Subject: Rover for coring mudflats

Hello,

We are a start-up that surveys estuary sediment. Today two people walk out with hand corers, and sometimes get stuck. We need a remotely driven, wheeled rover with a robot arm and a coring drill, to take mud cores and bring them home. Two pilot customers are waiting, so the first machines must be in the field soon. After that we expect about ten a year.

The ground is soft mud, up to 5 kPa shear strength, cut by gullies. All wheels must stay on the ground when one stands 350 mm higher than the rest. We need 170 mm of ground clearance, 1.6 m/s on the flat, and turns on the spot that don't plough up the sampling site. After an emergency stop it must stand still on a 25° bank without power. Plan for six hours at an average of 350 W, on 24 V. One person swaps the batteries, so no pack may weigh over 20 kg. Everything gets salt spray and a hose-down.

Our laboratory takes 45 mm cores, and we want them 350 mm deep. There must be room for at least eight, standing upright. The arm should handle 5 kg, and have a tool flange to ISO 9409-1-50-4-M6, because we own tools for it.

The rover rides on a trailer with a bed of 1.05 by 1.7 m (wheels straight), and the winch limits it to 260 kg.

We can pay about €60,000 a rover for parts and labour, without survey instruments. A small machining and sheet-metal shop will build it. It has two fitters, and we can't fund any single tool above about €3,000.

Regards,
Head of field operations

---

## What the mud asks

I budget 200 kg: 1,962 N, or 490 N a wheel.

- **Coring.** A tube of 50 mm outside and 47 inside, 350 mm deep, rubs on π × (0.050 + 0.047) × 0.35 = 0.107 m². At 5 kPa that is 533 N, and about 560 N with the cutting edge.
- **Bank.** 1,962 × sin 25° = 829 N.
- **Energy.** 350 W × 6 h = 2,100 Wh.

## Four choices that set the layout

| Question | Taken | Rejected, and why |
|---|---|---|
| One wheel 350 mm high | Two boxes on a free lengthwise pivot | Springs: each wheel needs ±88 mm, so at most 490/88 = 5.6 N/mm. The corer's push would then lift the tail by about 59 mm |
| Turning on the spot | Four steered wheels | Skid steering: at 0.6 grip it needs about 99 N m a wheel, and ploughs. Mecanum rollers clog |
| Pushing the corer | A fixed tower with a screw feed | The arm: 150 N m at 0.6 m reach is only 250 N |
| Energy | Two packs of 16 kg | One pack of 32 kg breaks the 20 kg limit |

The wheelbase is 908 mm and the track 840. With tyres of 622 mm the rover is 1,530 long. The shells are 940 wide, and the screw heads on the wheel hubs stand out to 966.

## Pivot and boxes

At ±30° one wheel stands 840 × sin 30° = 420 mm above its partner. A hollow shaft turns in two 6013 bearings, and its 55 mm bore carries seven leads between the halves. If one end's 981 N rests on a single wheel, 420 mm off the axis, the stop pin at 63 mm radius takes 6.5 kN. It is a hardened 10 mm dowel.

Each box is 260 by 206 mm and holds one battery in a drawer. Internal ribs take the wheel arms and, with the wall at the pivot, the deck.

## A hub that stays out of the mud

A drive motor lying along the axle would start about 60 mm inboard of the steering axis and run on for 262 mm. The box is only 218 mm away. So the motor stands upright on the steering axis and drives the wheel through 2:1 bevel gears. It ends at 636 mm, 4 mm below the bay's wings.

The ratio is 71 × 2 = 142. At 8,380 rpm the wheel turns at 59 rpm, which is 1.92 m/s. A friction limiter protects the gears: 0.31 × 7.15 kN × (28 + 39 mm) = about 150 N m. A spring-applied brake of 1 N m, with two discs, on each drive motor holds 142 N m at the wheel. One of 0.3 N m on each steering motor holds 0.3 × 66 × 63/25 = 50 N m, to keep the wheels from creeping round on a bank.

The upper steering bearing's cup is bedded in resin after both arms are tight, so bends that are slightly off can't strain the bearings.

The outer wheel bearing's own rubber seal isn't enough for salt mud and a hose. A shaft seal with a dust lip, 7 mm wide, sits outside it in the same bore.

## Corer and arm

The feed is limited to 800 N downward. The corer stands 1,069 mm behind the front axle, so this takes 800 × 1,069/908 = 942 N off the rear wheels, which carry about 981 N. More push would lift them.

The arm takes a full tube by its neck through a door in the tower, keeps it upright, and sets it in a socket. This, and the customer's own tools, call for six joints. They are one design in two sizes, three of each, so three casting patterns, one of them for the elbow, serve the whole arm. That choice comes from the price.

| Axis | Needs | Has, lasting / peak |
|---|---|---|
| Wheel | 15 N m on firmer mud, rolling at a tenth of the weight | 25 / 150 |
| Steering | 42 N m, briefly: 981 N × 0.6 × 72 mm | 21 / 114 |
| Feed | 560 N | 800 / 1,600 |
| Drill spindle | 13 N m of mud drag | 15 / 30 |
| Shoulder | about 110 N m: 50 from 5 kg at 1.0 m, the rest the arm itself (estimate) | 108 / 150 |
| Wrist | about 12 N m: 5 kg at 0.2 m, and the gripper | 11 / 28 |

## Ten a year, without expensive tools

| Pieces | Material | Process, and what it asks |
|---|---|---|
| Box skins, electronics bays | 5052-H32 sheet | Laser and brake; the boxes' seams are welded, and the bays' open corners are closed by bonded angles |
| Wheel arms, deck plates | 6061-T6 plate | Laser; the arms are bent once, at 45 mm inside radius |
| Pivot, hubs, steering cases | 7075-T6 | Turned and milled |
| Steering gears, wheel shafts | 42CrMo4 | Turned; gear teeth hobbed and induction hardened |
| Joint housings | A356 | Sand-cast with two cores, bores milled |
| Shells | ASA, 3 mm | Vacuum-formed; 3° draft and round rims |
| Tube sockets, bins, joint caps | PA12 | Powder printed, no tool |
| Core tubes and shoes | Stainless 304 | Sawn or turned |
| Wheel rims | 6063-T6 | Extruded section, rolled and welded |

Injection-moulded shells would break the tooling limit. Motors, reducers, bevel gears, bearings, batteries, tyres and ten identical servo controllers are bought. Steering and drill spindle use gear motors of the same 150 W size, with different ratios; only the steering's have a brake.

Aluminium that isn't painted is anodised against the salt. Bearing seats, pilots and threads are masked, as the layer would narrow them.

## Leads and stopping

Both electronics bays have gasketed lids and sealing grommets. Three loose 2 mm cores run through the arm's hollow joints and take up their turns by twisting. The spindle's leads hang in a cable chain beside the ram.

The stop button opens the main contactor and the drives' enables. Its second contact cuts the brakes' own supply, so motors that are still rolling can't keep the brakes open.

## Building and reaching it

1. Weld the boxes and join them at the pivot.
2. Build each hub on the bench, close its steering case, and bolt the corner to its box. Then add the upper arm, bed its bearing, and fit the wheel.
3. Slide in the batteries; add decks, bays, pedestal and tower.
4. Close the bays, and fit the rear shell and mast.
5. Plug the arm together from the foot outward, then fit the front shell.

The front shell parts at the pedestal, so it comes off with the arm in place. The rear shell's leads end in plugs. A battery comes out behind eight cover screws. The rear one comes out only when no tube hangs in the drill.

## Against the brief

| Target | Verdict |
|---|---|
| Trailer bed 1.05 × 1.7 m | Met as drawn: 0.966 × 1.53 m, over the wheel hubs' screws. The wider tyres must keep within the 84 mm of width that are left |
| 260 kg | To be weighed. The budget is 200 kg; a first sum of the pieces gives about 230 |
| One wheel 350 mm high | Met: 420 mm |
| Clearance 170 mm | Met: 191 mm, under the wheel arms |
| Soft mud, up to 5 kPa | Missed: it carries at best about 5.14 × 5 = 26 kPa, so 490 N need at least 270 mm of a 70 mm tyre ahead of the axle, and sink it 160 mm or more. At 230 kg it's about 310 mm, the tyre's whole radius, and the rover settles on its wheel arms. The tyres must be wider; how wide has to be worked out and driven in mud, and costs trailer width and steering torque |
| 1.6 m/s on the flat | Met on firm ground: 1.92 m/s. For soft mud, the drag on the wider tyres has to be worked out first |
| Turn on the spot | Met on firm ground: needs 53° of steering, has 90°. In soft mud, tyres sunk 160 mm or more would plough as they steer; the wider ones have to be tried at this too |
| Stand on 25° | Missed on 5 kPa mud, for want of grip; on firmer ground to be tested. The brakes give 4 × 142/0.311 = 1,826 N against 829, or 954 at 230 kg. Brakes of 0.6 N m would give 1,096 N: with 15% to spare the rover could still run someone down. The steering's brakes hold 50 N m each, against 49 at most at 230 kg: too close on a guessed grip of 0.6, so they must be resized with the wider tyres. Grip is open: today's 4 × 0.27 × 0.07 m² of tread on 5 kPa mud hold only about 380 N, which the wider tyres must mend. The brakes act through the limiters, whose unsealed linings must keep half their friction when wet, or get a seal. Tipping isn't worked out: each half rolls freely, so its centre of gravity must lie below 420/tan 25° = 900 mm |
| Six hours at 350 W, 24 V | Met: 2 × 24 V × 60 Ah = 2,880 Wh |
| Packs under 20 kg | Met: 16 kg |
| 45 mm core, 350 mm deep | Met in size: 45 mm shoe, 402 mm on level ground. Push in 5 kPa mud to be tested |
| Eight cores | Met for room: ten sockets. Four tubes come with the rover; the arm's reach to every socket is to be tested |
| Arm 5 kg | To be tested: at full stretch, shoulder and wrist stand at or just over their lasting ratings. The controller limits how long they hold there; the test has to give the time |
| Tool flange | Met: 63 mm face, 31.5 mm recess, four M6 and a 6 mm pin on a 50 mm circle |
| Salt and hose | To be tested, once the wheel shafts' inner bearings have their covers |
| Remote driving | To be tested: radio modem, aerial and panoramic camera are in; the range over the flats has to be measured |
| €60,000 | Not costed: parts and hours must be summed before release. Served by two joint sizes, sheet-metal boxes and identical servo controllers |
| Tools under €3,000 | Not costed: moulds, casting patterns and the rim's die need quotes. Served by formed shells, sand castings and printed pieces |

The weak spots are my own trade-offs. The drill suits soft mud, not firm soil. The lasting pull is 4 × 25.5/0.311 = 328 N. Rolling at a tenth of the weight takes 196 N of it, so even on firmer mud, climbs above about 4° use the motors' short-term rating. The small bearing at each wheel shaft's inner end relies on its own rubber seal. For salt and hose it must get a cover, which has to be worked out: the hub passes the steering gearhead with only 2 mm to spare. Aluminium next to stainless screws needs watching in salt, wherever its anodising is masked or scratched.

The model that follows doesn't have the wider tyres and these covers yet. I won't release it before both are in and the open sums for the bank and the costs are done; the arm's time limit can come with the first build.

design.py (build123d, millimetres) builds the pieces and their assembly, and ends with product, the parts list, where each made piece names the folder of its shop programs. Its other words: bodies: what moves as one, the first standing still; joins: how the copies of a body hold; joints: a tree, each at 0 in the pose drawn; stops: copies that meet at the end of a range; couples: gears, screws, belts and cables; rolls: how it runs on the floor; cables: drawn only; order: each copy with the way it comes from, and how far; show: about six seconds of the product at work; along: threaded on before the wire is fixed; digs: goes into the ground; yearly: how many are made in a year; spec: the ratings, loads, sizes and flows of such a product; drives: what moves each axis; tools: tool points with their payload; tolerances: datums, sizes and fits that matter, by piece. Part 1 of 6:

FILE: design.py
"""Four-wheel-steered sampling rover with a six-axis arm and a coring drill. x to the right, y forward, z up."""

import functools
import math
from contextlib import contextmanager
from types import SimpleNamespace as Sizes

from build123d import *


# ---------------------------------------------------------------- Features that all pieces share
UP = (Align.CENTER, Align.CENTER, Align.MIN)
DOWN = (Align.CENTER, Align.CENTER, Align.MAX)
CUT = Mode.SUBTRACT
X, Y, Z = Vector(1, 0, 0), Vector(0, 1, 0), Vector(0, 0, 1)
PITCH = {3: 0.5, 4: 0.7, 5: 0.8, 6: 1, 8: 1.25, 10: 1.5, 12: 1.5}  # M12 is the glands' fine thread
CLEAR = {3: 3.4, 4: 4.5, 5: 5.5, 6: 6.6, 8: 9, 10: 11}
SUNK_HEAD = 2.24  # head of an ISO 10642 screw over its thread
LEAD = 0.5  # lead-in chamfer
SLIP, WIDE_SLIP = 0.04, 0.1  # play of a pilot, and of one about 100 across, taken off the spigot
GRIP = 0.02  # a seat under the size of the outer ring that is pressed in
BOND, TUBE_BOND = 0.1, 0.6  # play of a bonded seat, and of one on stock tube, which a jig aligns while the epoxy sets
PRESSURE_ANGLE = math.radians(20)


def polar(r, degrees):
    return r * math.cos(math.radians(degrees)), r * math.sin(math.radians(degrees))


def frame(at, z=Z, x=None):
    return Location(Plane(origin=at, x_dir=x, z_dir=z))


def spots(points, z, way=1):
    """Places on a level face, looking up (1) or down (-1)."""
    return [frame((x, y, z), Z * way, X) for x, y in points]


def bolt_circle(count, pcd, z, start=0, way=1):
    return spots([polar(pcd / 2, start + k * 360 / count) for k in range(count)], z, way)


def spokes(angles, r, z):
    """Places on a round face, looking outward."""
    return [frame((*polar(r, a), z), (*polar(1, a), 0), Z) for a in angles]


def corners(x, y):
    return [(x, y), (-x, y), (-x, -y), (x, -y)]


def both_sides(points):
    """An outline that is symmetric about x = 0, from its right half."""
    return points + [(-p[0], *p[1:]) for p in reversed(points)]


def sunk(places, depth):
    return [p * Pos(0, 0, -depth) for p in places]


def outline(points, plane=Plane.XY):
    """A sketch through (x, y) or (x, y, corner radius)."""
    with BuildSketch(plane) as s:
        Polygon(*[p[:2] for p in points], align=None)
        for x, y, r in [p for p in points if len(p) > 2]:
            fillet(s.vertices().sort_by_distance((x, y, 0))[0], r)
    return s.sketch


def section(points):
    """The half section of a turned piece through (r, z) or (r, z, chamfer)."""
    line = []
    for before, p, after in zip(points[-1:] + points[:-1], points, points[1:] + points[:1]):
        ways = [(Vector(q[:2]) - Vector(p[:2])).normalized() * p[2] for q in (before, after)] if len(p) > 2 else [Vector()]
        line += [(p[0] + w.X, p[1] + w.Y) for w in ways]
    return outline(line, Plane.XZ)


def folded(points, t, r, plane):
    """The section of a sheet t thick, bent to the inside radius r; the sheet lies left of the line through points."""
    ways = [(Vector(b) - Vector(a)).normalized() for a, b in zip(points, points[1:])]
    near, far = [], []
    for p, a, b in zip(points, ways[:1] + ways, ways + ways[-1:]):
        q = Vector(p) + Z.cross(a + b) * (t / (1 + a.dot(b)))
        turn = a.cross(b).Z
        radii = [(), ()] if abs(turn) < 1e-6 else [(r + t,), (r,)] if turn > 0 else [(r,), (r + t,)]
        near.append((*p, *radii[0]))
        far.append((q.X, q.Y, *radii[1]))
    return outline(near + far[::-1], plane)


def rod(d, z0, z1, mode=Mode.ADD, at=(0, 0)):
    with Locations((*at, min(z0, z1))):
        Cylinder(d / 2, abs(z1 - z0), align=UP, mode=mode)


def slab(w, h, z0, z1, r=0, mode=Mode.ADD, at=(0, 0)):
    points = [(at[0] + x, at[1] + y, r)[:3 if r else 2] for x, y in corners(w / 2, h / 2)]
    extrude(outline(points, Plane.XY.offset(z0)), z1 - z0, dir=Z, mode=mode)


def drill(places, d, depth):
    with Locations(*places):
        Cylinder(d / 2, depth, align=DOWN, mode=CUT)


def tap(places, m, depth, blind=True):
    """Threads at the major diameter; a blind one is drilled 2.5 pitches deeper."""
    drill(places, m, depth)
    if blind:
        drill(places, m - PITCH[m], depth + 2.5 * PITCH[m])


def countersink(places, m, depth):
    """For ISO 10642 heads, flush with the places."""
    drill(places, CLEAR[m], depth)
    with Locations(*places):
        Cone(0, SUNK_HEAD * m / 2, SUNK_HEAD * m / 2, align=DOWN, mode=CUT)


def lead_in(d, z, way=1, size=LEAD, at=(0, 0)):
    """Chamfers the mouth of a bore."""
    with Locations(*spots([at], z, way)):
        Cone(d / 2 - size, d / 2 + size, 2 * size, align=DOWN, mode=CUT)


def seal_groove(r, root, z, cord):
    """An O-ring's groove in a turned face of radius r, as points of a section from below upward."""
    low, high = z - 0.675 * cord, z + 0.675 * cord
    return [(r, low), (root, low), (root, high), (r, high)]


def tooth_gap(module, teeth, backlash):
    """One gap of an involute gear about the origin, on +x."""
    pitch = module * teeth / 2
    base, root, tip = pitch * math.cos(PRESSURE_ANGLE), pitch - 1.25 * module, pitch + 1.2 * module
    involute = lambda a: math.tan(a) - a
    half = lambda r: (math.pi * module / 2 + backlash) / (2 * pitch) - involute(PRESSURE_ANGLE) + involute(math.acos(base / max(r, base)))
    start = max(base, root + 0.3 * module)
    foot, *flank = [polar(r, math.degrees(half(r))) for r in (root, start, 0.6 * start + 0.4 * tip, tip)]
    foot = (foot[0], foot[1] - 0.1 * module)
    below = [(x, -y) for x, y in flank]
    with BuildSketch() as gap:
        with BuildLine():
            ThreePointArc(*flank)
            ThreePointArc(*below)
            Polyline(flank[0], foot, (foot[0], -foot[1]), below[0])
            Line(flank[-1], below[-1])
        make_face()
    return gap.sketch


def cut_teeth(module, teeth, z0, z1, backlash=0.12):
    """Spur teeth, with one tooth on +x."""
    gap = extrude(Pos(0, 0, z0) * tooth_gap(module, teeth, backlash), z1 - z0, dir=Z, mode=Mode.PRIVATE)
    with PolarLocations(0, teeth, start_angle=180 / teeth):
        add(gap, mode=CUT)


def mesh_angle(toward, teeth, pinion_teeth):
    """How far a pinion is turned that meshes with an unturned gear in the direction toward."""
    return toward + 180 + 180 / pinion_teeth + toward * teeth / pinion_teeth


# ---------------------------------------------------------------- Standard parts
CAP_HEAD = {3: 5.5, 4: 7, 5: 8.5, 6: 10, 8: 13}
BUTTON_HEAD = {3: 5.7, 4: 7.6, 5: 9.5, 6: 10.5, 8: 14}
KEY = {3: 2.5, 4: 3, 5: 4, 6: 5, 8: 6}
SMALL_KEY = {3: 2, 4: 2.5, 5: 3, 6: 4, 8: 5, 10: 6}
FITTED = {5: Sizes(d=6, length=8, thread=6, head=10, head_h=4), 6: Sizes(d=8, length=25, thread=11, head=13, head_h=5.5)}  # shoulder screws, by their thread


def hexagon(across, z0, z1, mode=Mode.ADD):
    extrude(outline([polar(across / math.sqrt(3), 60 * k) for k in range(6)], Plane.XY.offset(z0)), z1 - z0, dir=Z, mode=mode)


def shank(m, length):
    return [(0, -length), (m / 2, -length, 0.1 * m)]


def make_cap_screw(m, length):
    with BuildPart() as p:
        revolve(section(shank(m, length) + [(m / 2, 0), (CAP_HEAD[m] / 2, 0), (CAP_HEAD[m] / 2, m, 0.08 * m), (0, m)]), Axis.Z)
        hexagon(KEY[m], 0.45 * m, m, CUT)
    return p.part


def make_countersunk_screw(m, length):
    with BuildPart() as p:
        revolve(section(shank(m, length) + [(m / 2, (1 - SUNK_HEAD) * m / 2), (SUNK_HEAD * m / 2, 0), (0, 0)]), Axis.Z)
        hexagon(SMALL_KEY[m], -0.38 * m, 0, CUT)
    return p.part


def make_button_screw(m, length):
    r = BUTTON_HEAD[m] / 2
    with BuildPart() as p:
        revolve(section(shank(m, length) + [(m / 2, 0), (r, 0), (r, 0.09 * m), (0.8 * r, 0.33 * m), (0.42 * r, 0.55 * m), (0, 0.55 * m)]), Axis.Z)
        hexagon(SMALL_KEY[m], 0.2 * m, 0.55 * m, CUT)
    return p.part


def make_set_screw(m, length):
    with BuildPart() as p:
        revolve(section(shank(m, length) + [(m / 2, 0), (0, 0)]), Axis.Z)
        hexagon(m / 2, -0.6 * m, 0, CUT)
    return p.part


def make_fitted_screw(m):
    """Its ground shoulder crosses the joint in reamed holes. It stops short of its seat's floor, so the head clamps as well."""
    s = FITTED[m]
    r = (s.d - GRIP) / 2
    with BuildPart() as p:
        revolve(section(shank(m, s.length + s.thread) + [(m / 2, -s.length), (r, -s.length, 0.2), (r, 0), (s.head / 2, 0), (s.head / 2, s.head_h, 0.4), (0, s.head_h)]), Axis.Z)
        hexagon(SMALL_KEY[m], 0.4 * s.head_h, s.head_h, CUT)
    return p.part


def make_ring(bore, outside, length):
    """Washers, dowels, magnet rings and plain bushes."""
    with BuildPart() as p:
        rod(outside, 0, length)
        if bore:
            rod(bore, 0, length, CUT)
    return p.part


def make_flanged_bush(bore, outside, length, flange, t):
    """Its flange lies on z = 0."""
    with BuildPart() as p:
        revolve(section([(bore / 2, t - length), (outside / 2, t - length, 0.3), (outside / 2, 0), (flange / 2, 0), (flange / 2, t), (bore / 2, t, 0.3)]), Axis.Z)
    return p.part


def make_nut(m, across, height):
    with BuildPart() as p:
        hexagon(across, 0, height)
        rod(m, 0, height, CUT)
    return p.part


def make_clinch_nut(m, body, hole):
    with BuildPart() as p:
        rod(body, 0, 2)
        rod(hole, -0.9, 0)
        rod(m, -0.9, 2, CUT)
    return p.part


def make_bonding_nut():
    with BuildPart() as p:
        rod(20, 0, 1.2)
        rod(9, 0, 7)
        rod(5, 0, 7, CUT)
    return p.part


def make_standoff(length):
    with BuildPart() as p:
        hexagon(5.5, 0, length)
        rod(3, -6, 0)
        rod(3, length - 6.5, length, CUT)
    return p.part


def ball_track(r, width, depth):
    return [(r, 0.25 * width), (r - depth, 0.4 * width), (r - depth, 0.6 * width), (r, 0.75 * width)] if depth else []


def make_inner_ring(bore, outside, width, raceway=0):
    """raceway is the depth of the balls' groove, where it alone locates the outer ring."""
    r = bore / 2 + 0.16 * (outside - bore)
    with BuildPart() as p:
        revolve(section([(bore / 2, 0, 0.3), (r, 0), *ball_track(r, width, raceway), (r, width), (bore / 2, width, 0.3)]), Axis.Z)
    return p.part


def make_outer_ring(bore, outside, width, raceway=0):
    """With the balls and the seals, which lie 0.3 below the faces."""
    r, land = bore / 2 + 0.16 * (outside - bore) + 0.05, outside / 2 - 0.15 * (outside - bore)
    with BuildPart() as p:
        revolve(section([(r, 0.3), (land, 0.3), (land, 0), (outside / 2, 0, 0.3), (outside / 2, width, 0.3), (land, width), (land, width - 0.3), (r, width - 0.3),
                         *ball_track(r, width, raceway)[::-1]]), Axis.Z)
    return p.part


def make_o_ring(bore, cord):
    with BuildPart() as p:
        Torus((bore + cord) / 2, cord / 2)
    return p.part


def make_cord_ring(path, cord):
    """An O-ring that lies along the rim of a sketch."""
    rim = path.faces()[0].outer_wire()
    with BuildPart() as p:
        with BuildSketch(Plane(rim @ 0, z_dir=rim % 0)):
            Circle(cord / 2)
        sweep(path=rim)
    return p.part


def make_circlip(groove, width, t):
    """DIN 471 on a shaft; with a negative width, DIN 472 in a bore."""
    r = groove / 2
    with BuildPart() as p:
        with BuildSketch():
            Circle(max(r, r + width))
            Circle(min(r, r + width), mode=CUT)
            with Locations(*[polar(r + 0.8 * width, 270 + s * math.degrees(4.6 / r)) for s in (1, -1)]):
                Circle(0.65 * abs(width))
                Circle(0.9, mode=CUT)
            Rectangle(4, groove, align=(Align.CENTER, Align.MAX), mode=CUT)
        extrude(amount=t)
    return p.part


def make_key(width, length):
    with BuildPart() as p:
        with BuildSketch():
            SlotOverall(length, width)
        extrude(amount=width)
    return p.part


def make_disc_spring(bore, outside, t, height):
    """As tightened."""
    with BuildPart() as p:
        revolve(section([(bore / 2, 0), (outside / 2, height - t), (outside / 2, height), (bore / 2, t)]), Axis.Z)
    return p.part


def make_gland():
    with BuildPart() as p:
        revolve(section([(3.5, -8), (6, -8), (6, 5.5), (8.35, 5.5), (8.35, 16), (7.6, 19), (6, 22), (3.5, 22)]), Axis.Z)
        hexagon(15, 0, 3.5)
        rod(7, -8, 22, CUT)
    return p.part


def make_grommet(hole, panel, leads):
    """It seals and grips each lead (d, x, y) in a hole of its own. Drawn free: the panel squeezes its waist."""
    r = hole / 2
    waist = r + 0.9
    with BuildPart() as p:
        revolve(section([(0, -2.5), (r - 0.5, -2.5), (waist + 1.2, -0.5), (waist + 1.2, 0), (waist, 0), (waist, panel), (waist + 2, panel), (waist + 2, panel + 2.5, 1), (0, panel + 2.5)]), Axis.Z)
        for d, *at in leads:
            rod(d, -2.5, panel + 2.5, CUT, at)
    return p.part


def round_bundle(k, count, r):
    """The k-th cable of a ring; None is the one in the middle."""
    return (0, 0) if k is None else polar(r, 360 * k / count)


ENCODER_D, ENCODER_H, ENCODER_SHAFT, ENCODER_REACH, ENCODER_PCD = 30, 16, 6, 16, 22
ENCODER_THREADS = bolt_circle(2, ENCODER_PCD, 0, 90) + bolt_circle(2, ENCODER_PCD, -ENCODER_H, 90, -1)


def make_angle_encoder():
    """Its shaft leaves at z = 0, toward +z."""
    with BuildPart() as p:
        rod(ENCODER_D, -ENCODER_H, 0)
        rod(ENCODER_SHAFT + 0.06, -8, 0, CUT)
        drill(ENCODER_THREADS, 3, 7)
    return p.part


def make_angle_encoder_shaft():
    with BuildPart() as p:
        rod(ENCODER_SHAFT - 0.02, -7.9, ENCODER_REACH)
    return p.part


# ---------------------------------------------------------------- Boxes: z runs outward from the middle of the pivot, y is up
BOX_W, BOX_H, BOX_CLEARANCE, BOX_END = 260, 206, 204.3, 465.5
PIVOT_Z = BOX_CLEARANCE + BOX_H / 2
SKIN_T, SKIN_R = 3, 4
WALL_Z, WALL_T, WALL_STEP = 35, 20, 5
COVER_T, MOUTH_T, MOUTH_STEP = 6, 15, 7
MOUTH_Z = BOX_END - COVER_T
SKIN_Z = (WALL_Z + WALL_T - WALL_STEP, MOUTH_Z - MOUTH_T + MOUTH_STEP)
RIB_Z, RIB_T = (292.5, 422.5), 15  # the wheel arms and the deck are screwed into the ribs
WINDOW = (210, 170)
BRACKET_SCREW_Y, DECK_SCREW_X, GUIDE_X = 31, 114, 80
DECK_SCREW_Z = (WALL_Z + 7.5, *RIB_Z)
BOX_CABLE_AT, BOX_CABLE_HOLE, BOX_LEAD_R, BUTTON_LEAD = (-70, 100), 40, 12, 4
BOX_LEADS = {1: (8, 8, 7, 3, 5), -1: (8, 8, 8, 8, 7, 5, 8, 8)}  # round the stop button's lead, at the front and at the rear
COVER_SCREWS = [(x, y) for x in (-119, 0, 119) for y in (-95, 0, 95) if x or y]
COVER_SEAL, COVER_CORD = (WINDOW[0] + 7, WINDOW[1] + 7, 12), 2
GUIDE_W, GUIDE_T, GUIDE_Z = 25, 8, (150, 442)
BATTERY, BATTERY_PAD, BATTERY_RIB, BATTERY_STRAP = (195, 150, 295), (40, 28, 12), (18, 10), 50  # ribs along its top, with a gap for a lifting strap
POLE_H, POLE_X, POLE_Z, FUSE_T, LUG_T = 12, 60, 115, 10, 2  # the battery's poles
POLE_BUSH, POLE_WASHER = (8.2, 10, 18, 2), (8.4, 16, 1.6)  # bore, sleeve, flange and its thickness
PLUS_STACK = FUSE_T + LUG_T + POLE_BUSH[3] + POLE_WASHER[2]
PLUS, MINUS = [frame((s * POLE_X, BATTERY[2] + POLE_H, POLE_Z), Y, X) for s in (1, -1)]
DRAWER_T, DRAWER_R, DRAWER_W, DRAWER_L, DRAWER_H = 3, 4, 208, 320, 40
DRAWER_Y = GUIDE_T - WINDOW[1] / 2
DRAWER_SCREWS = [(x, DRAWER_Y + 24) for x in (-81, -27, 27, 81)]

PIVOT_BORE, PIVOT_BEARING, PIVOT_RANGE = 55, (65, 100, 18), 30  # 6013
PIVOT_BEARING_Z = (-11, 28)
PIVOT_END = PIVOT_BEARING_Z[1] + PIVOT_BEARING[2]
SLEEVE_D, SLEEVE_Z, SLEEVE_LIP = 136, -18, 92
PIVOT_FLANGE, PIVOT_PILOT, PIVOT_PCD, PIVOT_THREAD = 147, 106, 120, 64
PIVOT_SCREWS = dict(count=8, pcd=PIVOT_PCD, start=22.5)
PIVOT_STOP_R, PIVOT_STOP_D, PIVOT_STOP_OUT, SLEEVE_COLLAR = 63, 10, 13, 18
# Two solid screws across the pin's groove lock the pivot, or end its swing at 15 degrees; for the full swing they are parked beyond the groove
STOP_SCREW, STOP_REACH = (12, 10), 19  # thread and shank; from the collar's face to the point, which bears in the groove's inner wall
STOP_SETTINGS, STOP_PARKING = [spokes([270 + s * (a + 9.3) for s in (1, -1) for a in swings], PIVOT_FLANGE / 2, SLEEVE_Z + 8) for swings in ((0, 15), (40,))]
PIVOT_SEAL = (88, 2.5)
PIVOT_NUT_D, PIVOT_NUT_Z, RING_GEAR_PCD = 88, 64, 76
PIVOT_MODULE, RING_TEETH, PIVOT_PINION_TEETH, RING_GEAR_T = 1.5, 72, 18, 6
PIVOT_CENTRES = PIVOT_MODULE * (RING_TEETH + PIVOT_PINION_TEETH) / 2
ENCODER_BRACKET_T, ENCODER_BRACKET_Z, ENCODER_BRACKET_SCREWS = 2, 82, [(110, -9), (110, 9)]


def box_half(deck_holes):
    w, h = BOX_W / 2, BOX_H / 2
    with BuildPart() as p:
        extrude(folded([(w, 0), (w, h), (-w, h), (-w, 0)], SKIN_T, SKIN_R, Plane.XY.offset(SKIN_Z[0])), SKIN_Z[1] - SKIN_Z[0], dir=Z)
        drill([frame((s * w, BRACKET_SCREW_Y, z), X * s) for s in (1, -1) for z in RIB_Z], CLEAR[8], SKIN_T)
        if deck_holes:
            drill([frame((s * DECK_SCREW_X, h, z), Y) for s in (1, -1) for z in RIB_Z], CLEAR[6], SKIN_T)
            drill([frame((BOX_CABLE_AT[0], h, BOX_CABLE_AT[1]), Y)], BOX_CABLE_HOLE, SKIN_T)
    return p.part


def make_box_top():
    return box_half(True)


def make_box_bottom():
    return box_half(False)


def make_pivot_wall():
    inside = WALL_Z + WALL_T
    with BuildPart() as p:
        slab(BOX_W, BOX_H, WALL_Z, SKIN_Z[0], SKIN_R + SKIN_T)
        slab(BOX_W - 2 * SKIN_T - 0.6, BOX_H - 2 * SKIN_T - 0.6, SKIN_Z[0], inside, SKIN_R + 1)
        rod(SLEEVE_LIP, WALL_Z, inside, CUT)
        rod(PIVOT_PILOT, WALL_Z, PIVOT_END, CUT)
        lead_in(PIVOT_PILOT, WALL_Z, -1)
        for at in corners(97, 50):
            slab(42, 52, WALL_Z + 5, inside, 9, CUT, at)
        for y in (-83, 83):
            slab(130, 22, WALL_Z + 5, inside, 9, CUT, (0, y))
        drill(bolt_circle(z=inside, **PIVOT_SCREWS), CLEAR[8], WALL_T)
        tap(spots(ENCODER_BRACKET_SCREWS, inside), 6, 11)
        tap([frame((s * DECK_SCREW_X, BOX_H / 2, DECK_SCREW_Z[0]), Y) for s in (1, -1)], 6, 18.5)
    return p.part


def make_box_rib():
    w, h = BOX_W / 2 - SKIN_T, BOX_H / 2 - SKIN_T
    with BuildPart() as p:
        slab(2 * w, 2 * h, -RIB_T / 2, RIB_T / 2, SKIN_R + 2)
        slab(*WINDOW, -RIB_T / 2, RIB_T / 2, 9, CUT)
        tap([frame((x, y, 0), X * x) for x, y in corners(w, BRACKET_SCREW_Y)], 8, w - WINDOW[0] / 2, False)
        tap([frame((x, y, 0), Y * y) for x, y in corners(GUIDE_X, h)], 5, h - WINDOW[1] / 2, False)
        tap([frame((x, y, 0), Y * y) for x, y in corners(DECK_SCREW_X, h)], 6, 16)
    return p.part


def make_mouth_frame():
    with BuildPart() as p:
        slab(BOX_W, BOX_H, MOUTH_STEP - MOUTH_T, 0, SKIN_R + SKIN_T)
        slab(BOX_W - 2 * SKIN_T - 0.6, BOX_H - 2 * SKIN_T - 0.6, -MOUTH_T, MOUTH_STEP - MOUTH_T, SKIN_R + 1)
        slab(*WINDOW, -MOUTH_T, 0, 9, CUT)
        tap(spots(COVER_SCREWS, 0), 5, 9)  # blind, as they lie outside the seal
    return p.part


def cover_seal_path(grow=0):
    w, h, r = COVER_SEAL
    return outline([(x, y, r + grow) for x, y in corners(w / 2 + grow, h / 2 + grow)])


def make_end_cover():
    with BuildPart() as p:
        slab(BOX_W, BOX_H, 0, COVER_T, SKIN_R + SKIN_T)
        extrude(cover_seal_path(0.7 * COVER_CORD) - cover_seal_path(-0.7 * COVER_CORD), 0.78 * COVER_CORD, dir=Z, mode=CUT)
        countersink(spots(COVER_SCREWS + DRAWER_SCREWS, COVER_T), 5, COVER_T)
    return p.part


def make_drawer_guide():
    with BuildPart() as p:
        slab(GUIDE_W, GUIDE_Z[1] - GUIDE_Z[0], 0, GUIDE_T, at=(0, sum(GUIDE_Z) / 2))
        countersink(spots([(0, z) for z in RIB_Z], GUIDE_T), 5, GUIDE_T)
    return p.part


def make_drawer():
    """Its floor lies on z = 0, and the flange that carries the cover on y = 0."""
    w, bend = DRAWER_W / 2, DRAWER_T + DRAWER_R
    with BuildPart() as p:
        extrude(folded([(-w, DRAWER_H), (-w, 0), (w, 0), (w, DRAWER_H)], DRAWER_T, DRAWER_R, Plane.XZ.offset(-bend - 2)), DRAWER_L - 2 * bend - 4, dir=Y)
        extrude(folded([(0, DRAWER_H), (0, 0), (DRAWER_L, 0), (DRAWER_L, DRAWER_H)], DRAWER_T, DRAWER_R, Plane.YZ), w - bend - 2, both=True)
        drill([frame((x, 0, y - DRAWER_Y), -Y) for x, y in DRAWER_SCREWS], 6.4, DRAWER_T)
    return p.part


def make_battery():
    """Its poles have different threads, so that the leads can't be swapped."""
    w, h, length = BATTERY
    with BuildPart() as p:
        Box(w, length, h, align=(Align.CENTER, Align.MIN, Align.MIN))
        fillet(p.edges(), 6)
        slab(w - 2 * BATTERY_RIB[0], length, h - BATTERY_RIB[1], h, mode=CUT, at=(0, length / 2))
        for y in (0, length / 2, length):
            slab(w, BATTERY_STRAP, h - BATTERY_RIB[1], h, mode=CUT, at=(0, y))
        with Locations(PLUS, MINUS):
            Cylinder(9, POLE_H, align=DOWN)
        drill([PLUS], 8, POLE_H)
        drill([MINUS], 6, POLE_H)
    return p.part


def make_pole_fuse():
    with BuildPart() as p:
        slab(20, 22, 0, FUSE_T, 2)
        rod(POLE_BUSH[1] + 0.3, 0, FUSE_T, CUT)
    return p.part


def make_cable_lug(hole):
    with BuildPart() as p:
        slab(18, 16, 0, LUG_T, 5)
        rod(hole, 0, LUG_T, CUT)
    return p.part


def make_pole_bush():
    """It keeps the screw off the fuse's top face and the lug, so that all current passes the fuse."""
    bore, sleeve, flange, t = POLE_BUSH
    with BuildPart() as p:
        rod(flange, 0, t)
        rod(sleeve, 1 - FUSE_T - LUG_T, 0)
        rod(bore, -FUSE_T - LUG_T, t, CUT)
    return p.part


def make_pole_boot(m, skirt):
    """It grips the head of a pole's screw, and its skirt covers the bare metal below; the lead leaves toward +x."""
    grip = CAP_HEAD[m] / 2 - 0.3
    with BuildPart() as p:
        revolve(section([(0, m), (grip, m), (grip, 0.2), (11.5, 0.2), (11.5, -skirt), (13, -skirt), (13, 2, 1), (grip + 2, 2), (grip + 2, m + 1.5, 1), (0, m + 1.5)]), Axis.Z)
        slab(12, 9, -skirt, 4, mode=CUT, at=(grip + 8.5, 0))
    return p.part


def box_grommet(end):
    leads = BOX_LEADS[end]
    return make_grommet(BOX_CABLE_HOLE, SKIN_T, [(BUTTON_LEAD, 0, 0)] + [(d, *round_bundle(k, len(leads), BOX_LEAD_R)) for k, d in enumerate(leads)])


def box_cable_hole(end):
    return -end * BOX_CABLE_AT[0], end * BOX_CABLE_AT[1]


def make_battery_pad():
    with BuildPart() as p:
        slab(*BATTERY_PAD[:2], 0, BATTERY_PAD[2], 3)
    return p.part


# ---------------------------------------------------------------- Pivot: in the front box's frame
def make_pivot_sleeve():
    r, seat, lip, collar = SLEEVE_D / 2, PIVOT_BEARING[1] / 2, SLEEVE_LIP / 2, PIVOT_FLANGE / 2
    pilot, swing = (PIVOT_PILOT - WIDE_SLIP) / 2, PIVOT_RANGE + 0.05
    with BuildPart() as p:
        revolve(section([(lip, SLEEVE_Z, 1), (collar, SLEEVE_Z, 1), (collar, SLEEVE_Z + SLEEVE_COLLAR, 1), (r, SLEEVE_Z + SLEEVE_COLLAR), (r, WALL_Z, 1), (pilot, WALL_Z),
                         (pilot, PIVOT_END - 0.5, LEAD), (seat, PIVOT_END - 0.5, LEAD), (seat, PIVOT_BEARING_Z[0]), (lip, PIVOT_BEARING_Z[0])]), Axis.Z)
        tap(bolt_circle(z=WALL_Z, **PIVOT_SCREWS), 8, 18)
        with BuildSketch(Plane.XY.offset(SLEEVE_Z)):
            SlotArc(CenterArc((0, 0), PIVOT_STOP_R, 270 - swing + 0.2, 2 * swing - 0.4, mode=Mode.PRIVATE), PIVOT_STOP_D + 0.4)
        extrude(amount=PIVOT_STOP_OUT, mode=CUT)
        tap(STOP_SETTINGS + STOP_PARKING, STOP_SCREW[0], collar - PIVOT_STOP_R, False)
        drill(STOP_SETTINGS + STOP_PARKING, STOP_SCREW[0] - PITCH[STOP_SCREW[0]], STOP_REACH)
    return p.part


def make_stop_screw():
    """Its thread leaves the collar at z = 0."""
    r, shank_r = STOP_SCREW[0] / 2, STOP_SCREW[1] / 2
    with BuildPart() as p:
        revolve(section([(0, 0.6 - STOP_REACH), (shank_r, 0.6 - STOP_REACH, LEAD), (shank_r, -5), (r, r - shank_r - 5), (r, 3), (0, 3)]), Axis.Z)
        hexagon(10, 3, 9)
    return p.part


def make_pivot_shaft():
    bore, seat, land = PIVOT_BORE / 2, PIVOT_BEARING[0] / 2, SLEEVE_LIP / 2 - 0.1
    pilot, flange, groove, face = (PIVOT_PILOT - WIDE_SLIP) / 2, PIVOT_FLANGE / 2, PIVOT_SEAL[0] / 2, SLEEVE_Z - 1
    first = PIVOT_BEARING_Z[0]
    with BuildPart() as p:
        revolve(section([(bore, 1 - PIVOT_END, 1), (pilot, 1 - PIVOT_END, LEAD), (pilot, -WALL_Z), (flange, -WALL_Z, 1), (flange, face, 1), (land, face),
                         (land, face + 2.5), (groove, face + 2.5), (groove, face + 5.8), (land, face + 5.8), (land, first - 0.8), (seat + 4, first - 0.8), (seat + 4, first),
                         (seat, first), (seat, PIVOT_END - 2, LEAD), (PIVOT_THREAD / 2 - 1.5, PIVOT_END - 2), (PIVOT_THREAD / 2 - 1.5, PIVOT_END + 2),
                         (PIVOT_THREAD / 2, PIVOT_END + 2), (PIVOT_THREAD / 2, PIVOT_NUT_Z - 2, 1.3), (bore, PIVOT_NUT_Z - 2, 1)]), Axis.Z)
        tap(bolt_circle(z=-WALL_Z, way=-1, **PIVOT_SCREWS), 8, face + WALL_Z, False)
        drill(spots([(0, -PIVOT_STOP_R)], face), PIVOT_STOP_D, face + WALL_Z)
    return p.part


def spacer(bore, outside):
    length = PIVOT_BEARING_Z[1] - PIVOT_BEARING_Z[0] - PIVOT_BEARING[2]
    with BuildPart() as p:
        revolve(section([(bore / 2, 0, LEAD), (outside / 2, 0, LEAD), (outside / 2, length, LEAD), (bore / 2, length, LEAD)]), Axis.Z)
    return p.part


def make_inner_spacer():
    return spacer(PIVOT_BEARING[0] + 0.2, PIVOT_BEARING[0] + 9)


def make_outer_spacer():
    return spacer(SLEEVE_LIP, PIVOT_BEARING[1] - 0.2)


def make_pivot_nut():
    r, nose = PIVOT_NUT_D / 2, PIVOT_BEARING[0] / 2 + 4.5
    with BuildPart() as p:
        revolve(section([(PIVOT_THREAD / 2, PIVOT_END), (nose, PIVOT_END), (nose, PIVOT_END + 1), (r, PIVOT_END + 1, LEAD), (r, PIVOT_NUT_Z, LEAD), (PIVOT_THREAD / 2, PIVOT_NUT_Z)]), Axis.Z)
        tap(bolt_circle(4, RING_GEAR_PCD, PIVOT_NUT_Z, 45), 5, 10)
    return p.part


def make_ring_gear():
    with BuildPart() as p:
        rod(PIVOT_MODULE * (RING_TEETH + 2), 0, RING_GEAR_T)
        rod(PIVOT_BORE + 1, 0, RING_GEAR_T, CUT)
        cut_teeth(PIVOT_MODULE, RING_TEETH, 0, RING_GEAR_T)
        with BuildSketch():
            for k in range(4):  # the slots set the phase
                SlotArc(CenterArc((0, 0), RING_GEAR_PCD / 2, 20 + 90 * k, 50, mode=Mode.PRIVATE), CLEAR[5])
        extrude(amount=RING_GEAR_T, mode=CUT)
    return p.part


def make_encoder_pinion():
    with BuildPart() as p:
        rod(PIVOT_MODULE * (PIVOT_PINION_TEETH + 2), 0, RING_GEAR_T)
        cut_teeth(PIVOT_MODULE, PIVOT_PINION_TEETH, 0, RING_GEAR_T)
        rod(15, RING_GEAR_T, RING_GEAR_T + 8)
        rod(ENCODER_SHAFT, 0, RING_GEAR_T + 8, CUT)
        tap(spokes([0], 7.5, RING_GEAR_T + 4), 3, 7.5, False)
    return p.part


def make_encoder_bracket():
    foot, top, t = WALL_Z + WALL_T, ENCODER_BRACKET_Z - ENCODER_BRACKET_T, ENCODER_BRACKET_T
    with BuildPart() as p:
        extrude(folded([(PIVOT_CENTRES - 15, top), (PIVOT_CENTRES + 22, top), (PIVOT_CENTRES + 22, foot), (120, foot)], t, 2, Plane.XZ), 17, both=True)
        drill(spots([(PIVOT_CENTRES, 0)], top + t), ENCODER_SHAFT + 2, t)
        drill(spots([(PIVOT_CENTRES, s * ENCODER_PCD / 2) for s in (1, -1)], top + t), CLEAR[3], t)
        with BuildSketch(Plane.XY.offset(foot)):
            with Locations(*ENCODER_BRACKET_SCREWS):
                SlotCenterToCenter(2, CLEAR[6])  # sets the backlash
        extrude(amount=t, mode=CUT)
    return p.part


# ---------------------------------------------------------------- Corners: the origin is where steering and wheel axes meet, x points outward
WHEELBASE, STEER_X, TYRE_D, TYRE_OFFSET = 907.7, 348, 622, 72  # STEER_X is half the distance between the steering axes
AXLE_Y, AXLE_Z, STEER_RANGE = WHEELBASE / 2, TYRE_D / 2, (-45, 90)
ARM_T, ARM_SLOPE, ARM_BEND_R = 10, 12, 45
LOWER_ARM_Z, UPPER_ARM_Z = 191.3 - AXLE_Z, 67  # undersides
LOWER_SEAT = LOWER_ARM_Z + ARM_T / math.cos(math.radians(ARM_SLOPE))  # the top of the sloping root, at the knee
BOX_SIDE = BOX_W / 2 - STEER_X
ARM_ROOT, ARM_KNEE, ARM_SCREW_X = BOX_SIDE + 3, BOX_SIDE + 78, (BOX_SIDE + 18, BOX_SIDE + 44)
BRACKET_Y = [z - AXLE_Y for z in RIB_Z]
BRACKET_BACK, BRACKET_REACH, LIFTING_HOLE = 22, 58, 11  # for an M10 eyebolt

STEER_MODULE, STEER_TEETH, STEER_PINION_TEETH, STEER_TOWARD = 2, 63, 25, 216  # 114 N m ask 45 of the gearhead
STEER_CENTRES = STEER_MODULE * (STEER_TEETH + STEER_PINION_TEETH) / 2
GEAR_Z = (-100, -86)
CASE_Z, CASE_R, CASE_END_R = (LOWER_ARM_Z + ARM_T, -68), 77, 42
CASE_ROOM, CASE_END_ROOM, CASE_CEILING, CASE_CORD = 66, 30, -76, 2
CASE_GROOVE, CASE_LAND = (2.7, 1.55), 1  # the seal's groove, and the wall between it and the gear room
CASE_SCREWS = [polar(CASE_R - 3.8, a) for a in (70, 143, 217, 290)] + [(STEER_CENTRES + x, y) for x, y in (polar(CASE_END_R - 4, a) for a in (60, -60))]
TETHER_Z, TETHER_T, TETHER_LINK, TETHER_AT = CASE_Z[0] + 4, 0.5, 2, (66, 31)  # the encoder's back, its spring tether, and the screw that anchors this
CASE_GLAND = frame((STEER_CENTRES + CASE_END_R - 1.5, 0, CASE_Z[0] + 9), X, Y)
LOWER_BEARING, LOWER_BEARING_Z = (60, 78, 10), -85  # 61812
UPPER_BEARING, CUP_D, CUP_HOLE, CUP_GROOVE = (80, 100, 10), 106, 110, (0.8, 4)  # 61816; the cup is bedded in the arm
HUB_SEAL, STOP_R = (76, 2.5), 50
STOP_TOWARD = 180 + sum(STEER_RANGE) / 2
LOCK_Z, LOCK_BLOCK_R, LOCK_SCREW_Y = -56, 70, 10.5

HUB_D, HUB_Z, HUB_ROOM, HUB_FLOOR = 120, (CASE_Z[1] + 0.5, 57), 98, -57
HUB_FLAT, BOSS_D, BOSS_END = 55, 66, 78
WHEEL_BEARING, WHEEL_BEARING_X = (25, 52, 15), 52  # 6205
WHEEL_SEAL, WHEEL_SEAL_X = (32, 52, 7), 69.5  # in the bearing's bore, outside its circlip
TAIL_BEARING, TAIL_BEARING_X = (17, 35, 10), -57  # 6003
GEAR_PILOT, GEAR_PCD, LID_PCD, LID_T = 20, 47, 109, 6
LID_SPIGOT, LID_SEAL, LID_SEAL_Z, WELL_SEAL, WELL_SEAL_Z = 6, (95, 2), HUB_Z[1] - 3.3, (62, 2), 74.5  # O-rings on the lid's spigot, and round the gearhead at the mouth of its well
BEVEL_MODULE, BEVEL_TEETH, BEVEL_PINION_TEETH, BEVEL_FACE = 2.5, 32, 16, 13
BEVEL_BORE, BEVEL_FRONT, BEVEL_PINION_FRONT = 20, 16.5, 29.5
PINION_BEARING, PINION_BEARING_Z, LID_BOSS = (25, 32, 12), 44.5, 42  # HK 2512 on the pinion's hub, close behind its teeth
SHAFT_KEY, SHAFT_KEY_X = (6, 28), -31.5

DRIVE_MOTOR = dict(head=62, head_l=104, pilot=40, pcd=52, shaft=14, reach=33, key=5, height=636 - AXLE_Z - HUB_Z[1] - LID_T, brake=20)
STEER_MOTOR = dict(head=52, head_l=78, pilot=32, pcd=40, shaft=12, reach=31.5, key=4, height=212, brake=12)
MOTOR_D, TERMINAL_H, TERMINAL_LID, TERMINAL_SCREWS = 45, 40, 3, [(x + 5.25, y) for x, y in corners(20, 15)]
TERMINAL_BOX = [(-22.5, -13.5), (-13.5, -22.5), (24, -22.5), (33, -13.5), (33, 13.5), (24, 22.5), (-13.5, 22.5), (-22.5, 13.5)]

# The limiter slips at 0.31 x 7.15 kN x (28 + 39 mm) = 150 N m, set by its nut. Places along the wheel axis follow
LIMITER_X, PLATE_X, CARRIER_X, LIMITER_END = 78, 91, 96, 118
LIMITER_SPRING, LIMITER_NUT_T = (41, 80, 3, 4.3), 9  # DIN 2093 B 80, as tightened
SPRING_X = PLATE_X - LIMITER_SPRING[3]
PLATE_LINING = (68, 88)  # right behind the spring's rim, so that the plate isn't bent
LIMITER_THREAD, LIMITER_D, LINING_T, CARRIER_T = 40, 70, 2, 10
CARRIER_BORE = LIMITER_THREAD + 0.5
TAB_W, TAB_R = 6, 16  # four tabs tie the pressure plate to the hub, so that a slipping wheel can't turn the nut
SHAFT_HEX, HEX_L, CAP_D, CAP_T, CAP_GRIP, CAP_PCD, RETAINER = 21, 6, 66, 9, 5, 52, (8.4, 38, 3)
SHAFT_END = LIMITER_END + HEX_L + 0.2  # the washer is tight on the shaft alone, so that a released wheel turns freely
WHEEL_PCD, CENTRE_D, CENTRE_BORE, CENTRE_T, BACKING_T, DISC_T = 104, 145, LIMITER_D + 2, 8, 5, 3  # the disc is clamped between two rings
DISC_X = CARRIER_X + CARRIER_T + BACKING_T
BEAD_R, RIM_HALF, RIM_FLANGE_R, RIM_INSIDE = 484.1 / 2, 20.3, 254, 239  # motorcycle rim WM 1.60 x 19
RIM_HALF_SECTION = [(231, 7.5), (RIM_INSIDE, 10.5), (RIM_INSIDE, 24), (RIM_FLANGE_R, 24), (RIM_FLANGE_R, RIM_HALF), (BEAD_R, RIM_HALF), (BEAD_R, 9), (234, 6)]
RIM_SECTION = RIM_HALF_SECTION + [(r, -z) for r, z in reversed(RIM_HALF_SECTION)]
# The dish begins at the rings' edge and is steepest there, so that a side load runs along the sheet and doesn't bend it
DISC_LINE = [(CENTRE_BORE / 2, DISC_X - TYRE_OFFSET), (CENTRE_D / 2 + 2.5, DISC_X - TYRE_OFFSET), (120, 24.5), (170, 20), (RIM_INSIDE - DISC_T, 17), (RIM_INSIDE - DISC_T, 10.5)]
VALVE = frame((-RIM_HALF_SECTION[-1][0], 0, 0), -X, Z)  # in the rim's well, opposite its weld
KNOB_ROWS, KNOB_H = 40, 8


def arm_rise(x):
    return (ARM_KNEE - x) * math.tan(math.radians(ARM_SLOPE))


def arm_screws(z, way, ys):
    """Places on the sloping root, an arm's thickness off the face whose level part is at z."""
    normal = Vector(math.sin(math.radians(ARM_SLOPE)), 0, math.cos(math.radians(ARM_SLOPE)))
    lift = normal * (ARM_T * way)
    return [frame(Vector(x, y, z + arm_rise(x)) + lift, normal * way, Y) for y in ys for x in ARM_SCREW_X]


def in_corner(points, hand):
    """Points of the steering case, as they lie in a corner."""
    return [tuple((Rot(0, 0, STEER_TOWARD * hand) * Pos(x, y)).position)[:2] for x, y in points]


def wheel_arm_plate(z, end_r, hand):
    y0, y1 = BRACKET_Y[0] - 13, BRACKET_Y[1] + 13
    notch = [(ARM_ROOT - 9, y1 - 26), (ARM_ROOT + 14, y1 - 38, 12), (ARM_ROOT + 14, y0 + 38, 12), (ARM_ROOT - 9, y0 + 26)]
    knee = ARM_KNEE + 14
    with BuildSketch(Plane.XY.offset(z - 5)) as plan:
        with BuildLine():
            Polyline((knee, y0 * hand), (ARM_ROOT - 9, y0 * hand), (ARM_ROOT - 9, y1 * hand), (knee, y1 * hand))
            touch = [math.degrees(math.atan2(y, knee) + s * math.acos(end_r / math.hypot(knee, y))) for y, s in ((y0, 1), (y1, -1))]
            a, b = [polar(end_r, t * hand) for t in touch]
            Line((knee, y0 * hand), a)
            ThreePointArc(a, (end_r, 0), b)
            Line(b, (knee, y1 * hand))
        make_face()
    with BuildPart() as p:
        extrude(folded([(ARM_ROOT, z + arm_rise(ARM_ROOT)), (ARM_KNEE, z), (end_r + 5, z)], ARM_T, ARM_BEND_R, Plane.XZ), 200, both=True)
        extrude(plan.sketch, 45, dir=Z, mode=Mode.INTERSECT)
        root = Plane(Pos(ARM_KNEE, 0, z) * Rot(0, ARM_SLOPE, 0))
        extrude(outline([(q[0] - ARM_KNEE, q[1] * hand, *q[2:]) for q in notch], root), ARM_T + 1, both=True, mode=CUT)
    return p.part


def upper_wheel_arm(hand):
    top = UPPER_ARM_Z + ARM_T
    with BuildPart() as p:
        add(wheel_arm_plate(UPPER_ARM_Z, HUB_D / 2 + 3, hand))
        rod(CUP_HOLE, UPPER_ARM_Z, top, CUT)
        window = offset(outline(in_corner([(x + STEER_CENTRES, y) for x, y in TERMINAL_BOX], hand), Plane.XY.offset(UPPER_ARM_Z)), 2, mode=Mode.PRIVATE)
        extrude(window, ARM_T, dir=Z, mode=CUT)
        countersink(arm_screws(UPPER_ARM_Z, 1, [y * hand for y in BRACKET_Y]), 8, ARM_T)
        drill(arm_screws(UPPER_ARM_Z, 1, [(BRACKET_Y[0] + 27) * hand])[1:], LIFTING_HOLE, ARM_T)
    return p.part


def lower_wheel_arm(hand):
    with BuildPart() as p:
        add(wheel_arm_plate(LOWER_ARM_Z, CASE_R + 4, hand))
        countersink(arm_screws(LOWER_SEAT, -1, [y * hand for y in BRACKET_Y]), 8, ARM_T)
        countersink(spots(in_corner(CASE_SCREWS, hand), LOWER_ARM_Z, -1), 5, ARM_T)
    return p.part


def make_upper_wheel_arm_right():
    return upper_wheel_arm(1)


def make_upper_wheel_arm_left():
    return upper_wheel_arm(-1)


def make_lower_wheel_arm_right():
    return lower_wheel_arm(1)


def make_lower_wheel_arm_left():
    return lower_wheel_arm(-1)


def make_arm_bracket():
    """A C that lies in the corner's XZ plane."""
    back, tip, middle = BOX_SIDE + BRACKET_BACK, BOX_SIDE + BRACKET_REACH, PIVOT_Z - AXLE_Z
    top, bottom = [[(x, z + arm_rise(x)) for x in (BOX_SIDE, tip)] for z in (UPPER_ARM_Z, LOWER_SEAT)]
    with BuildPart() as p:
        extrude(outline([bottom[0], (*bottom[1], 3), (tip, bottom[1][1] + 25, 8), (back, middle - 46, 8), (back, middle + 44, 8), (tip, top[1][1] - 25, 8), (*top[1], 3), top[0],
                         (BOX_SIDE, middle + 12), (BOX_SIDE + 5, middle + 7, 8), (BOX_SIDE + 5, middle - 7, 8), (BOX_SIDE, middle - 12)], Plane.XZ), RIB_T / 2, both=True)  # relieved over the box's seam
        drill([frame((back, 0, middle + s * BRACKET_SCREW_Y), X) for s in (1, -1)], CLEAR[8], BRACKET_BACK)
        tap(sunk(arm_screws(UPPER_ARM_Z, 1, [0]) + arm_screws(LOWER_SEAT, -1, [0]), ARM_T), 8, 17)
    return p.part


def case_room():
    with BuildSketch(Plane.XY.offset(CASE_Z[0])) as s:
        Circle(CASE_ROOM)
        with Locations((STEER_CENTRES, 0)):
            Circle(CASE_END_ROOM)
        fillet([v for v in s.vertices() if abs(v.Y) > 5], 11)
    return s.sketch


def case_plan(r, end_r, z=0):
    """An arc about the steering axis and one about the motor's, joined by their tangents."""
    lean = math.degrees(math.acos((r - end_r) / STEER_CENTRES))
    a, (bx, by) = polar(r, lean), polar(end_r, lean)
    bx += STEER_CENTRES
    with BuildSketch(Plane.XY.offset(z)) as s:
        with BuildLine():
            ThreePointArc(a, (-r, 0), (a[0], -a[1]))
            Line((a[0], -a[1]), (bx, -by))
            ThreePointArc((bx, -by), (STEER_CENTRES + end_r, 0), (bx, by))
            Line((bx, by), a)
        make_face()
    return s.sketch


def case_seal_path(grow=0, z=0):
    out = CASE_LAND + CASE_GROOVE[0] / 2 + grow
    return case_plan(CASE_ROOM + out, CASE_END_ROOM + out, z)


def lock_screws(hand):
    return [Rot(0, 0, (180 - STEER_TOWARD) * hand) * p for p in spots([(LOCK_BLOCK_R, s * LOCK_SCREW_Y) for s in (1, -1)], CASE_Z[1])]


def stop_screw(hand):
    return spots([polar(STOP_R, (STOP_TOWARD - STEER_TOWARD) * hand)], CASE_Z[1])


def make_steering_case():
    """x points to the steering motor. It has the holes for a right and for a left corner."""
    (bore, cord), (groove_w, groove_depth) = HUB_SEAL, CASE_GROOVE
    with BuildPart() as p:
        with BuildSketch(Plane.XY.offset(CASE_Z[0])):
            add(case_plan(CASE_R, CASE_END_R))
            with Locations((CASE_GLAND.position.X, 0)):
                Rectangle(10, 60, align=(Align.MIN, Align.CENTER), mode=CUT)
        extrude(amount=CASE_Z[1] - CASE_Z[0])
        extrude(case_room(), LOWER_BEARING_Z - CASE_Z[0], dir=Z, mode=CUT)
        extrude(case_seal_path(groove_w / 2, CASE_Z[0]) - case_seal_path(-groove_w / 2, CASE_Z[0]), groove_depth, dir=Z, mode=CUT)
        with BuildSketch(Plane.XY.offset(CASE_Z[0])):
            SlotCenterPoint((TETHER_AT[0] - 10, TETHER_AT[1]), TETHER_AT, 10)
        extrude(amount=TETHER_Z - CASE_Z[0], mode=CUT)
        tap(spots([TETHER_AT], TETHER_Z, -1), 3, 7)
        rod(56, LOWER_BEARING_Z, CASE_CEILING, CUT, (STEER_CENTRES, 0))
        rod(LOWER_BEARING[1], LOWER_BEARING_Z, LOWER_BEARING_Z + LOWER_BEARING[2], CUT)
        lead_in(LOWER_BEARING[1], LOWER_BEARING_Z, -1)
        rod(LOWER_BEARING[1] - 5, LOWER_BEARING_Z, CASE_Z[1], CUT)
        revolve(section([(bore / 2, CASE_Z[1]), (bore / 2, CASE_Z[1] - 0.6 * cord), (bore / 2 + 1.35 * cord, CASE_Z[1] - 0.6 * cord), (bore / 2 + 1.35 * cord, CASE_Z[1])]), Axis.Z, mode=CUT)
        rod(STEER_MOTOR["pilot"], CASE_CEILING, CASE_Z[1], CUT, (STEER_CENTRES, 0))
        lead_in(STEER_MOTOR["pilot"], CASE_Z[1], at=(STEER_CENTRES, 0))
        drill([Pos(STEER_CENTRES, 0) * h for h in bolt_circle(4, STEER_MOTOR["pcd"], CASE_Z[1], 45)], CLEAR[5], CASE_Z[1] - CASE_CEILING)
        tap(spots(CASE_SCREWS, CASE_Z[0], -1), 5, 12)
        tap(stop_screw(1) + stop_screw(-1), 5, 10)
        tap(lock_screws(1) + lock_screws(-1), 4, 10.5)
        tap([CASE_GLAND], 12, 12, False)  # M12 x 1.5 for the gland
    return p.part

def make_encoder_tether():
    """The encoder rides on its own shaft. This link only keeps its body from turning, and gives way across and along the axis with under 4 N a millimetre."""
    x, y = TETHER_AT
    with BuildPart() as p:
        with BuildSketch():
            add(outline([(-5, -ENCODER_D / 2, 3), (5, -ENCODER_D / 2, 3), (5, y - TETHER_LINK / 2, 2), (x, y - TETHER_LINK / 2), (x, y + TETHER_LINK / 2), (-5, y + TETHER_LINK / 2, 3)]))
            with Locations(TETHER_AT):
                Circle(4)
        extrude(amount=TETHER_T)
        drill(bolt_circle(2, ENCODER_PCD, TETHER_T, 90) + spots([TETHER_AT], TETHER_T), CLEAR[3], TETHER_T)
    return p.part


def make_lock_block():
    with BuildPart() as p:
        slab(16, 30, CASE_Z[1], LOCK_Z + 9, 2, at=(LOCK_BLOCK_R, 0))
        drill(spots([(LOCK_BLOCK_R, s * LOCK_SCREW_Y) for s in (1, -1)], LOCK_Z + 9), CLEAR[4], LOCK_Z + 9 - CASE_Z[1])
        drill([frame((LOCK_BLOCK_R + 8, 0, LOCK_Z), X)], 10, 16)  # M10 x 1
    return p.part


def make_plunger_body():
    with BuildPart() as p:
        rod(10, -16, 0)
        hexagon(13, 0, 6)
        rod(5.05, -16, 6, CUT)
    return p.part


def make_plunger_pin():
    """Drawn back, in its rest position."""
    with BuildPart() as p:
        revolve(section([(0, -16), (2.49, -16, 0.5), (2.49, 6), (6.5, 6), (6.5, 21), (10.5, 25), (10.5, 31, 2), (0, 31)]), Axis.Z)
    return p.part


def make_steering_gear():
    tip, ring, pilot = STEER_MODULE * (STEER_TEETH + 2) / 2, LOWER_BEARING[0] / 2 + 2.5, (GEAR_PILOT - SLIP) / 2
    web, top, bore = GEAR_Z[0] + 7, LOWER_BEARING_Z + 10, ENCODER_SHAFT / 2
    recess, roof = ENCODER_D / 2 + 1.5, TETHER_Z + ENCODER_H + 1
    with BuildPart() as p:
        revolve(section([(bore, roof), (recess, roof), (recess, web), (tip - 10, web), (tip - 10, GEAR_Z[0], LEAD), (tip, GEAR_Z[0]), (tip, GEAR_Z[1]), (ring, GEAR_Z[1]), (ring, LOWER_BEARING_Z),
                         (pilot, LOWER_BEARING_Z), (pilot, top, LEAD), (bore, top)]), Axis.Z)
        cut_teeth(STEER_MODULE, STEER_TEETH, *GEAR_Z)
        drill(bolt_circle(6, GEAR_PCD, LOWER_BEARING_Z), CLEAR[6], LOWER_BEARING_Z - web)
        tap(spokes([30, 120], pilot, LOWER_BEARING_Z + 5), 3, pilot - 2, False)
    return p.part


def keyway(bore, width, z0, z1):
    with Locations((0, 0, z0)):
        Box(bore / 2 + 0.45 * width, width, z1 - z0, align=(Align.MIN, Align.CENTER, Align.MIN), mode=CUT)


def make_steering_pinion():
    tip, bore, top = STEER_MODULE * (STEER_PINION_TEETH + 2) / 2, STEER_MOTOR["shaft"] / 2, CASE_Z[1] - 10
    with BuildPart() as p:
        revolve(section([(bore, GEAR_Z[0]), (tip, GEAR_Z[0]), (tip, GEAR_Z[1]), (12, GEAR_Z[1]), (12, top, LEAD), (bore, top, LEAD)]), Axis.Z)
        cut_teeth(STEER_MODULE, STEER_PINION_TEETH, *GEAR_Z)
        keyway(2 * bore, STEER_MOTOR["key"], GEAR_Z[0], top)
    return p.part


def motor_glands(m):
    return [frame((TERMINAL_BOX[3][0], 0, m["height"] - z), X, Y) for z in (TERMINAL_H - 10.5, 10.5)]


def make_gearhead(m):
    """The gearhead; its face is on z = 0."""
    with BuildPart() as p:
        revolve(section([(0, -4), ((m["pilot"] - SLIP) / 2, -4, LEAD), ((m["pilot"] - SLIP) / 2, 0), (m["head"] / 2, 0, LEAD), (m["head"] / 2, m["head_l"], 1), (0, m["head_l"])]), Axis.Z)
        rod(m["shaft"] + 4.06, -4, 20, CUT)
        drill(bolt_circle(4, m["pcd"], 0, 45, -1), 5, 10)
    return p.part


def make_motor_can(m):
    box_z = m["height"] - TERMINAL_H
    with BuildPart() as p:
        if not m["brake"]:
            rod(m["head"] - 2, m["head_l"], m["head_l"] + 12)
        rod(MOTOR_D, m["head_l"] + m["brake"], box_z)
        extrude(outline(TERMINAL_BOX, Plane.XY.offset(box_z)), TERMINAL_H, dir=Z)
        chamfer(p.edges().group_by(Axis.Z)[-1], 1)
        drill(motor_glands(m), 12, 9)
        with BuildSketch(Plane.XY.offset(m["height"] - TERMINAL_LID)):  # the lid's seam
            add(outline(TERMINAL_BOX))
            offset(amount=-0.5, mode=CUT)
        extrude(amount=-0.5, mode=CUT)
        drill(spots(TERMINAL_SCREWS, m["height"]), 5.5, 2)
        for at in TERMINAL_SCREWS:
            rod(4.5, m["height"] - 2, m["height"], at=at)
        drill(spots(TERMINAL_SCREWS, m["height"]), 2, 1.5)
    return p.part


def make_motor_brake(m):
    """Between gearhead and motor. Its springs close it without current: 1 N m on a drive motor, or 142 at the wheel; 0.3 on a steering motor, or 50 at the hub."""
    with BuildPart() as p:
        rod(m["head"] - 2, m["head_l"], m["head_l"] + m["brake"])
    return p.part


def make_motor_shaft(m):
    """With its key, and a shoulder 10 below the gearhead's face."""
    with BuildPart() as p:
        rod(m["shaft"] + 4, -10, 19.9)
        rod(m["shaft"] - 0.02, -m["reach"], -10)
        with Locations((0, 0, 2 - m["reach"])):
            Box(m["shaft"] / 2 + 0.4 * m["key"], m["key"] - 0.02, m["reach"] - 14, align=(Align.MIN, Align.CENTER, Align.MIN))
        drill(spots([(0, 0)], -m["reach"], -1), m["key"], 12)
    return p.part


def make_hub_housing():
    r, swing = HUB_D / 2, STEER_RANGE[1] - STEER_RANGE[0] + 4  # the stops lie 2 degrees past the range
    side, seat = frame((0, 0, 0), X, Y), WHEEL_BEARING_X + WHEEL_BEARING[2]
    shoulder = LOWER_BEARING_Z + LOWER_BEARING[2]
    with BuildPart() as p:
        with BuildSketch(Plane.XY.offset(HUB_Z[0])):
            Circle(r)
            add(outline([polar(r, 60), polar(r, -60), (HUB_FLAT, -37.5), (HUB_FLAT, 37.5)]))
            with Locations((HUB_FLAT, 0)):
                Rectangle(10, HUB_D, align=(Align.MIN, Align.CENTER), mode=CUT)
        extrude(amount=HUB_Z[1] - HUB_Z[0])
        with Locations(side * Pos(0, 0, HUB_FLAT)):
            Cylinder(BOSS_D / 2, BOSS_END - 1 - HUB_FLAT, align=UP)
        rod(LOWER_BEARING[0] + 5, shoulder, HUB_Z[0])
        revolve(section([(0, LOWER_BEARING_Z), (LOWER_BEARING[0] / 2, LOWER_BEARING_Z, LEAD), (LOWER_BEARING[0] / 2, shoulder), (0, shoulder)]), Axis.Z)
        rod(HUB_ROOM, HUB_FLOOR, HUB_Z[1], CUT)
        lead_in(HUB_ROOM, HUB_Z[1], size=1)
        rod(GEAR_PILOT, LOWER_BEARING_Z, shoulder + 2, CUT)
        lead_in(GEAR_PILOT, LOWER_BEARING_Z, -1)
        drill([side * Pos(0, 0, BOSS_END)], WHEEL_BEARING[1], BOSS_END - WHEEL_BEARING_X)
        drill([side * Pos(0, 0, seat + 2.15)], 55, 2.15)  # groove for a DIN 472 circlip
        drill([side * Pos(0, 0, BOSS_END)], WHEEL_BEARING[1] - 6, BOSS_END)
        drill([side], TAIL_BEARING[1], r)
        with BuildSketch(Plane.XY.offset(HUB_Z[0])):
            SlotArc(CenterArc((0, 0), STOP_R, 180 - swing / 2, swing, mode=Mode.PRIVATE), CAP_HEAD[5] + 1)
        extrude(amount=5.5, mode=CUT)
        tap(bolt_circle(6, GEAR_PCD, LOWER_BEARING_Z, 0, -1), 6, 14)
        tap(bolt_circle(4, LID_PCD, HUB_Z[1], 45), 4, 12)
        drill(spokes([180], r, LOCK_Z), 5.2, 6)  # the lock pin enters here
    return p.part
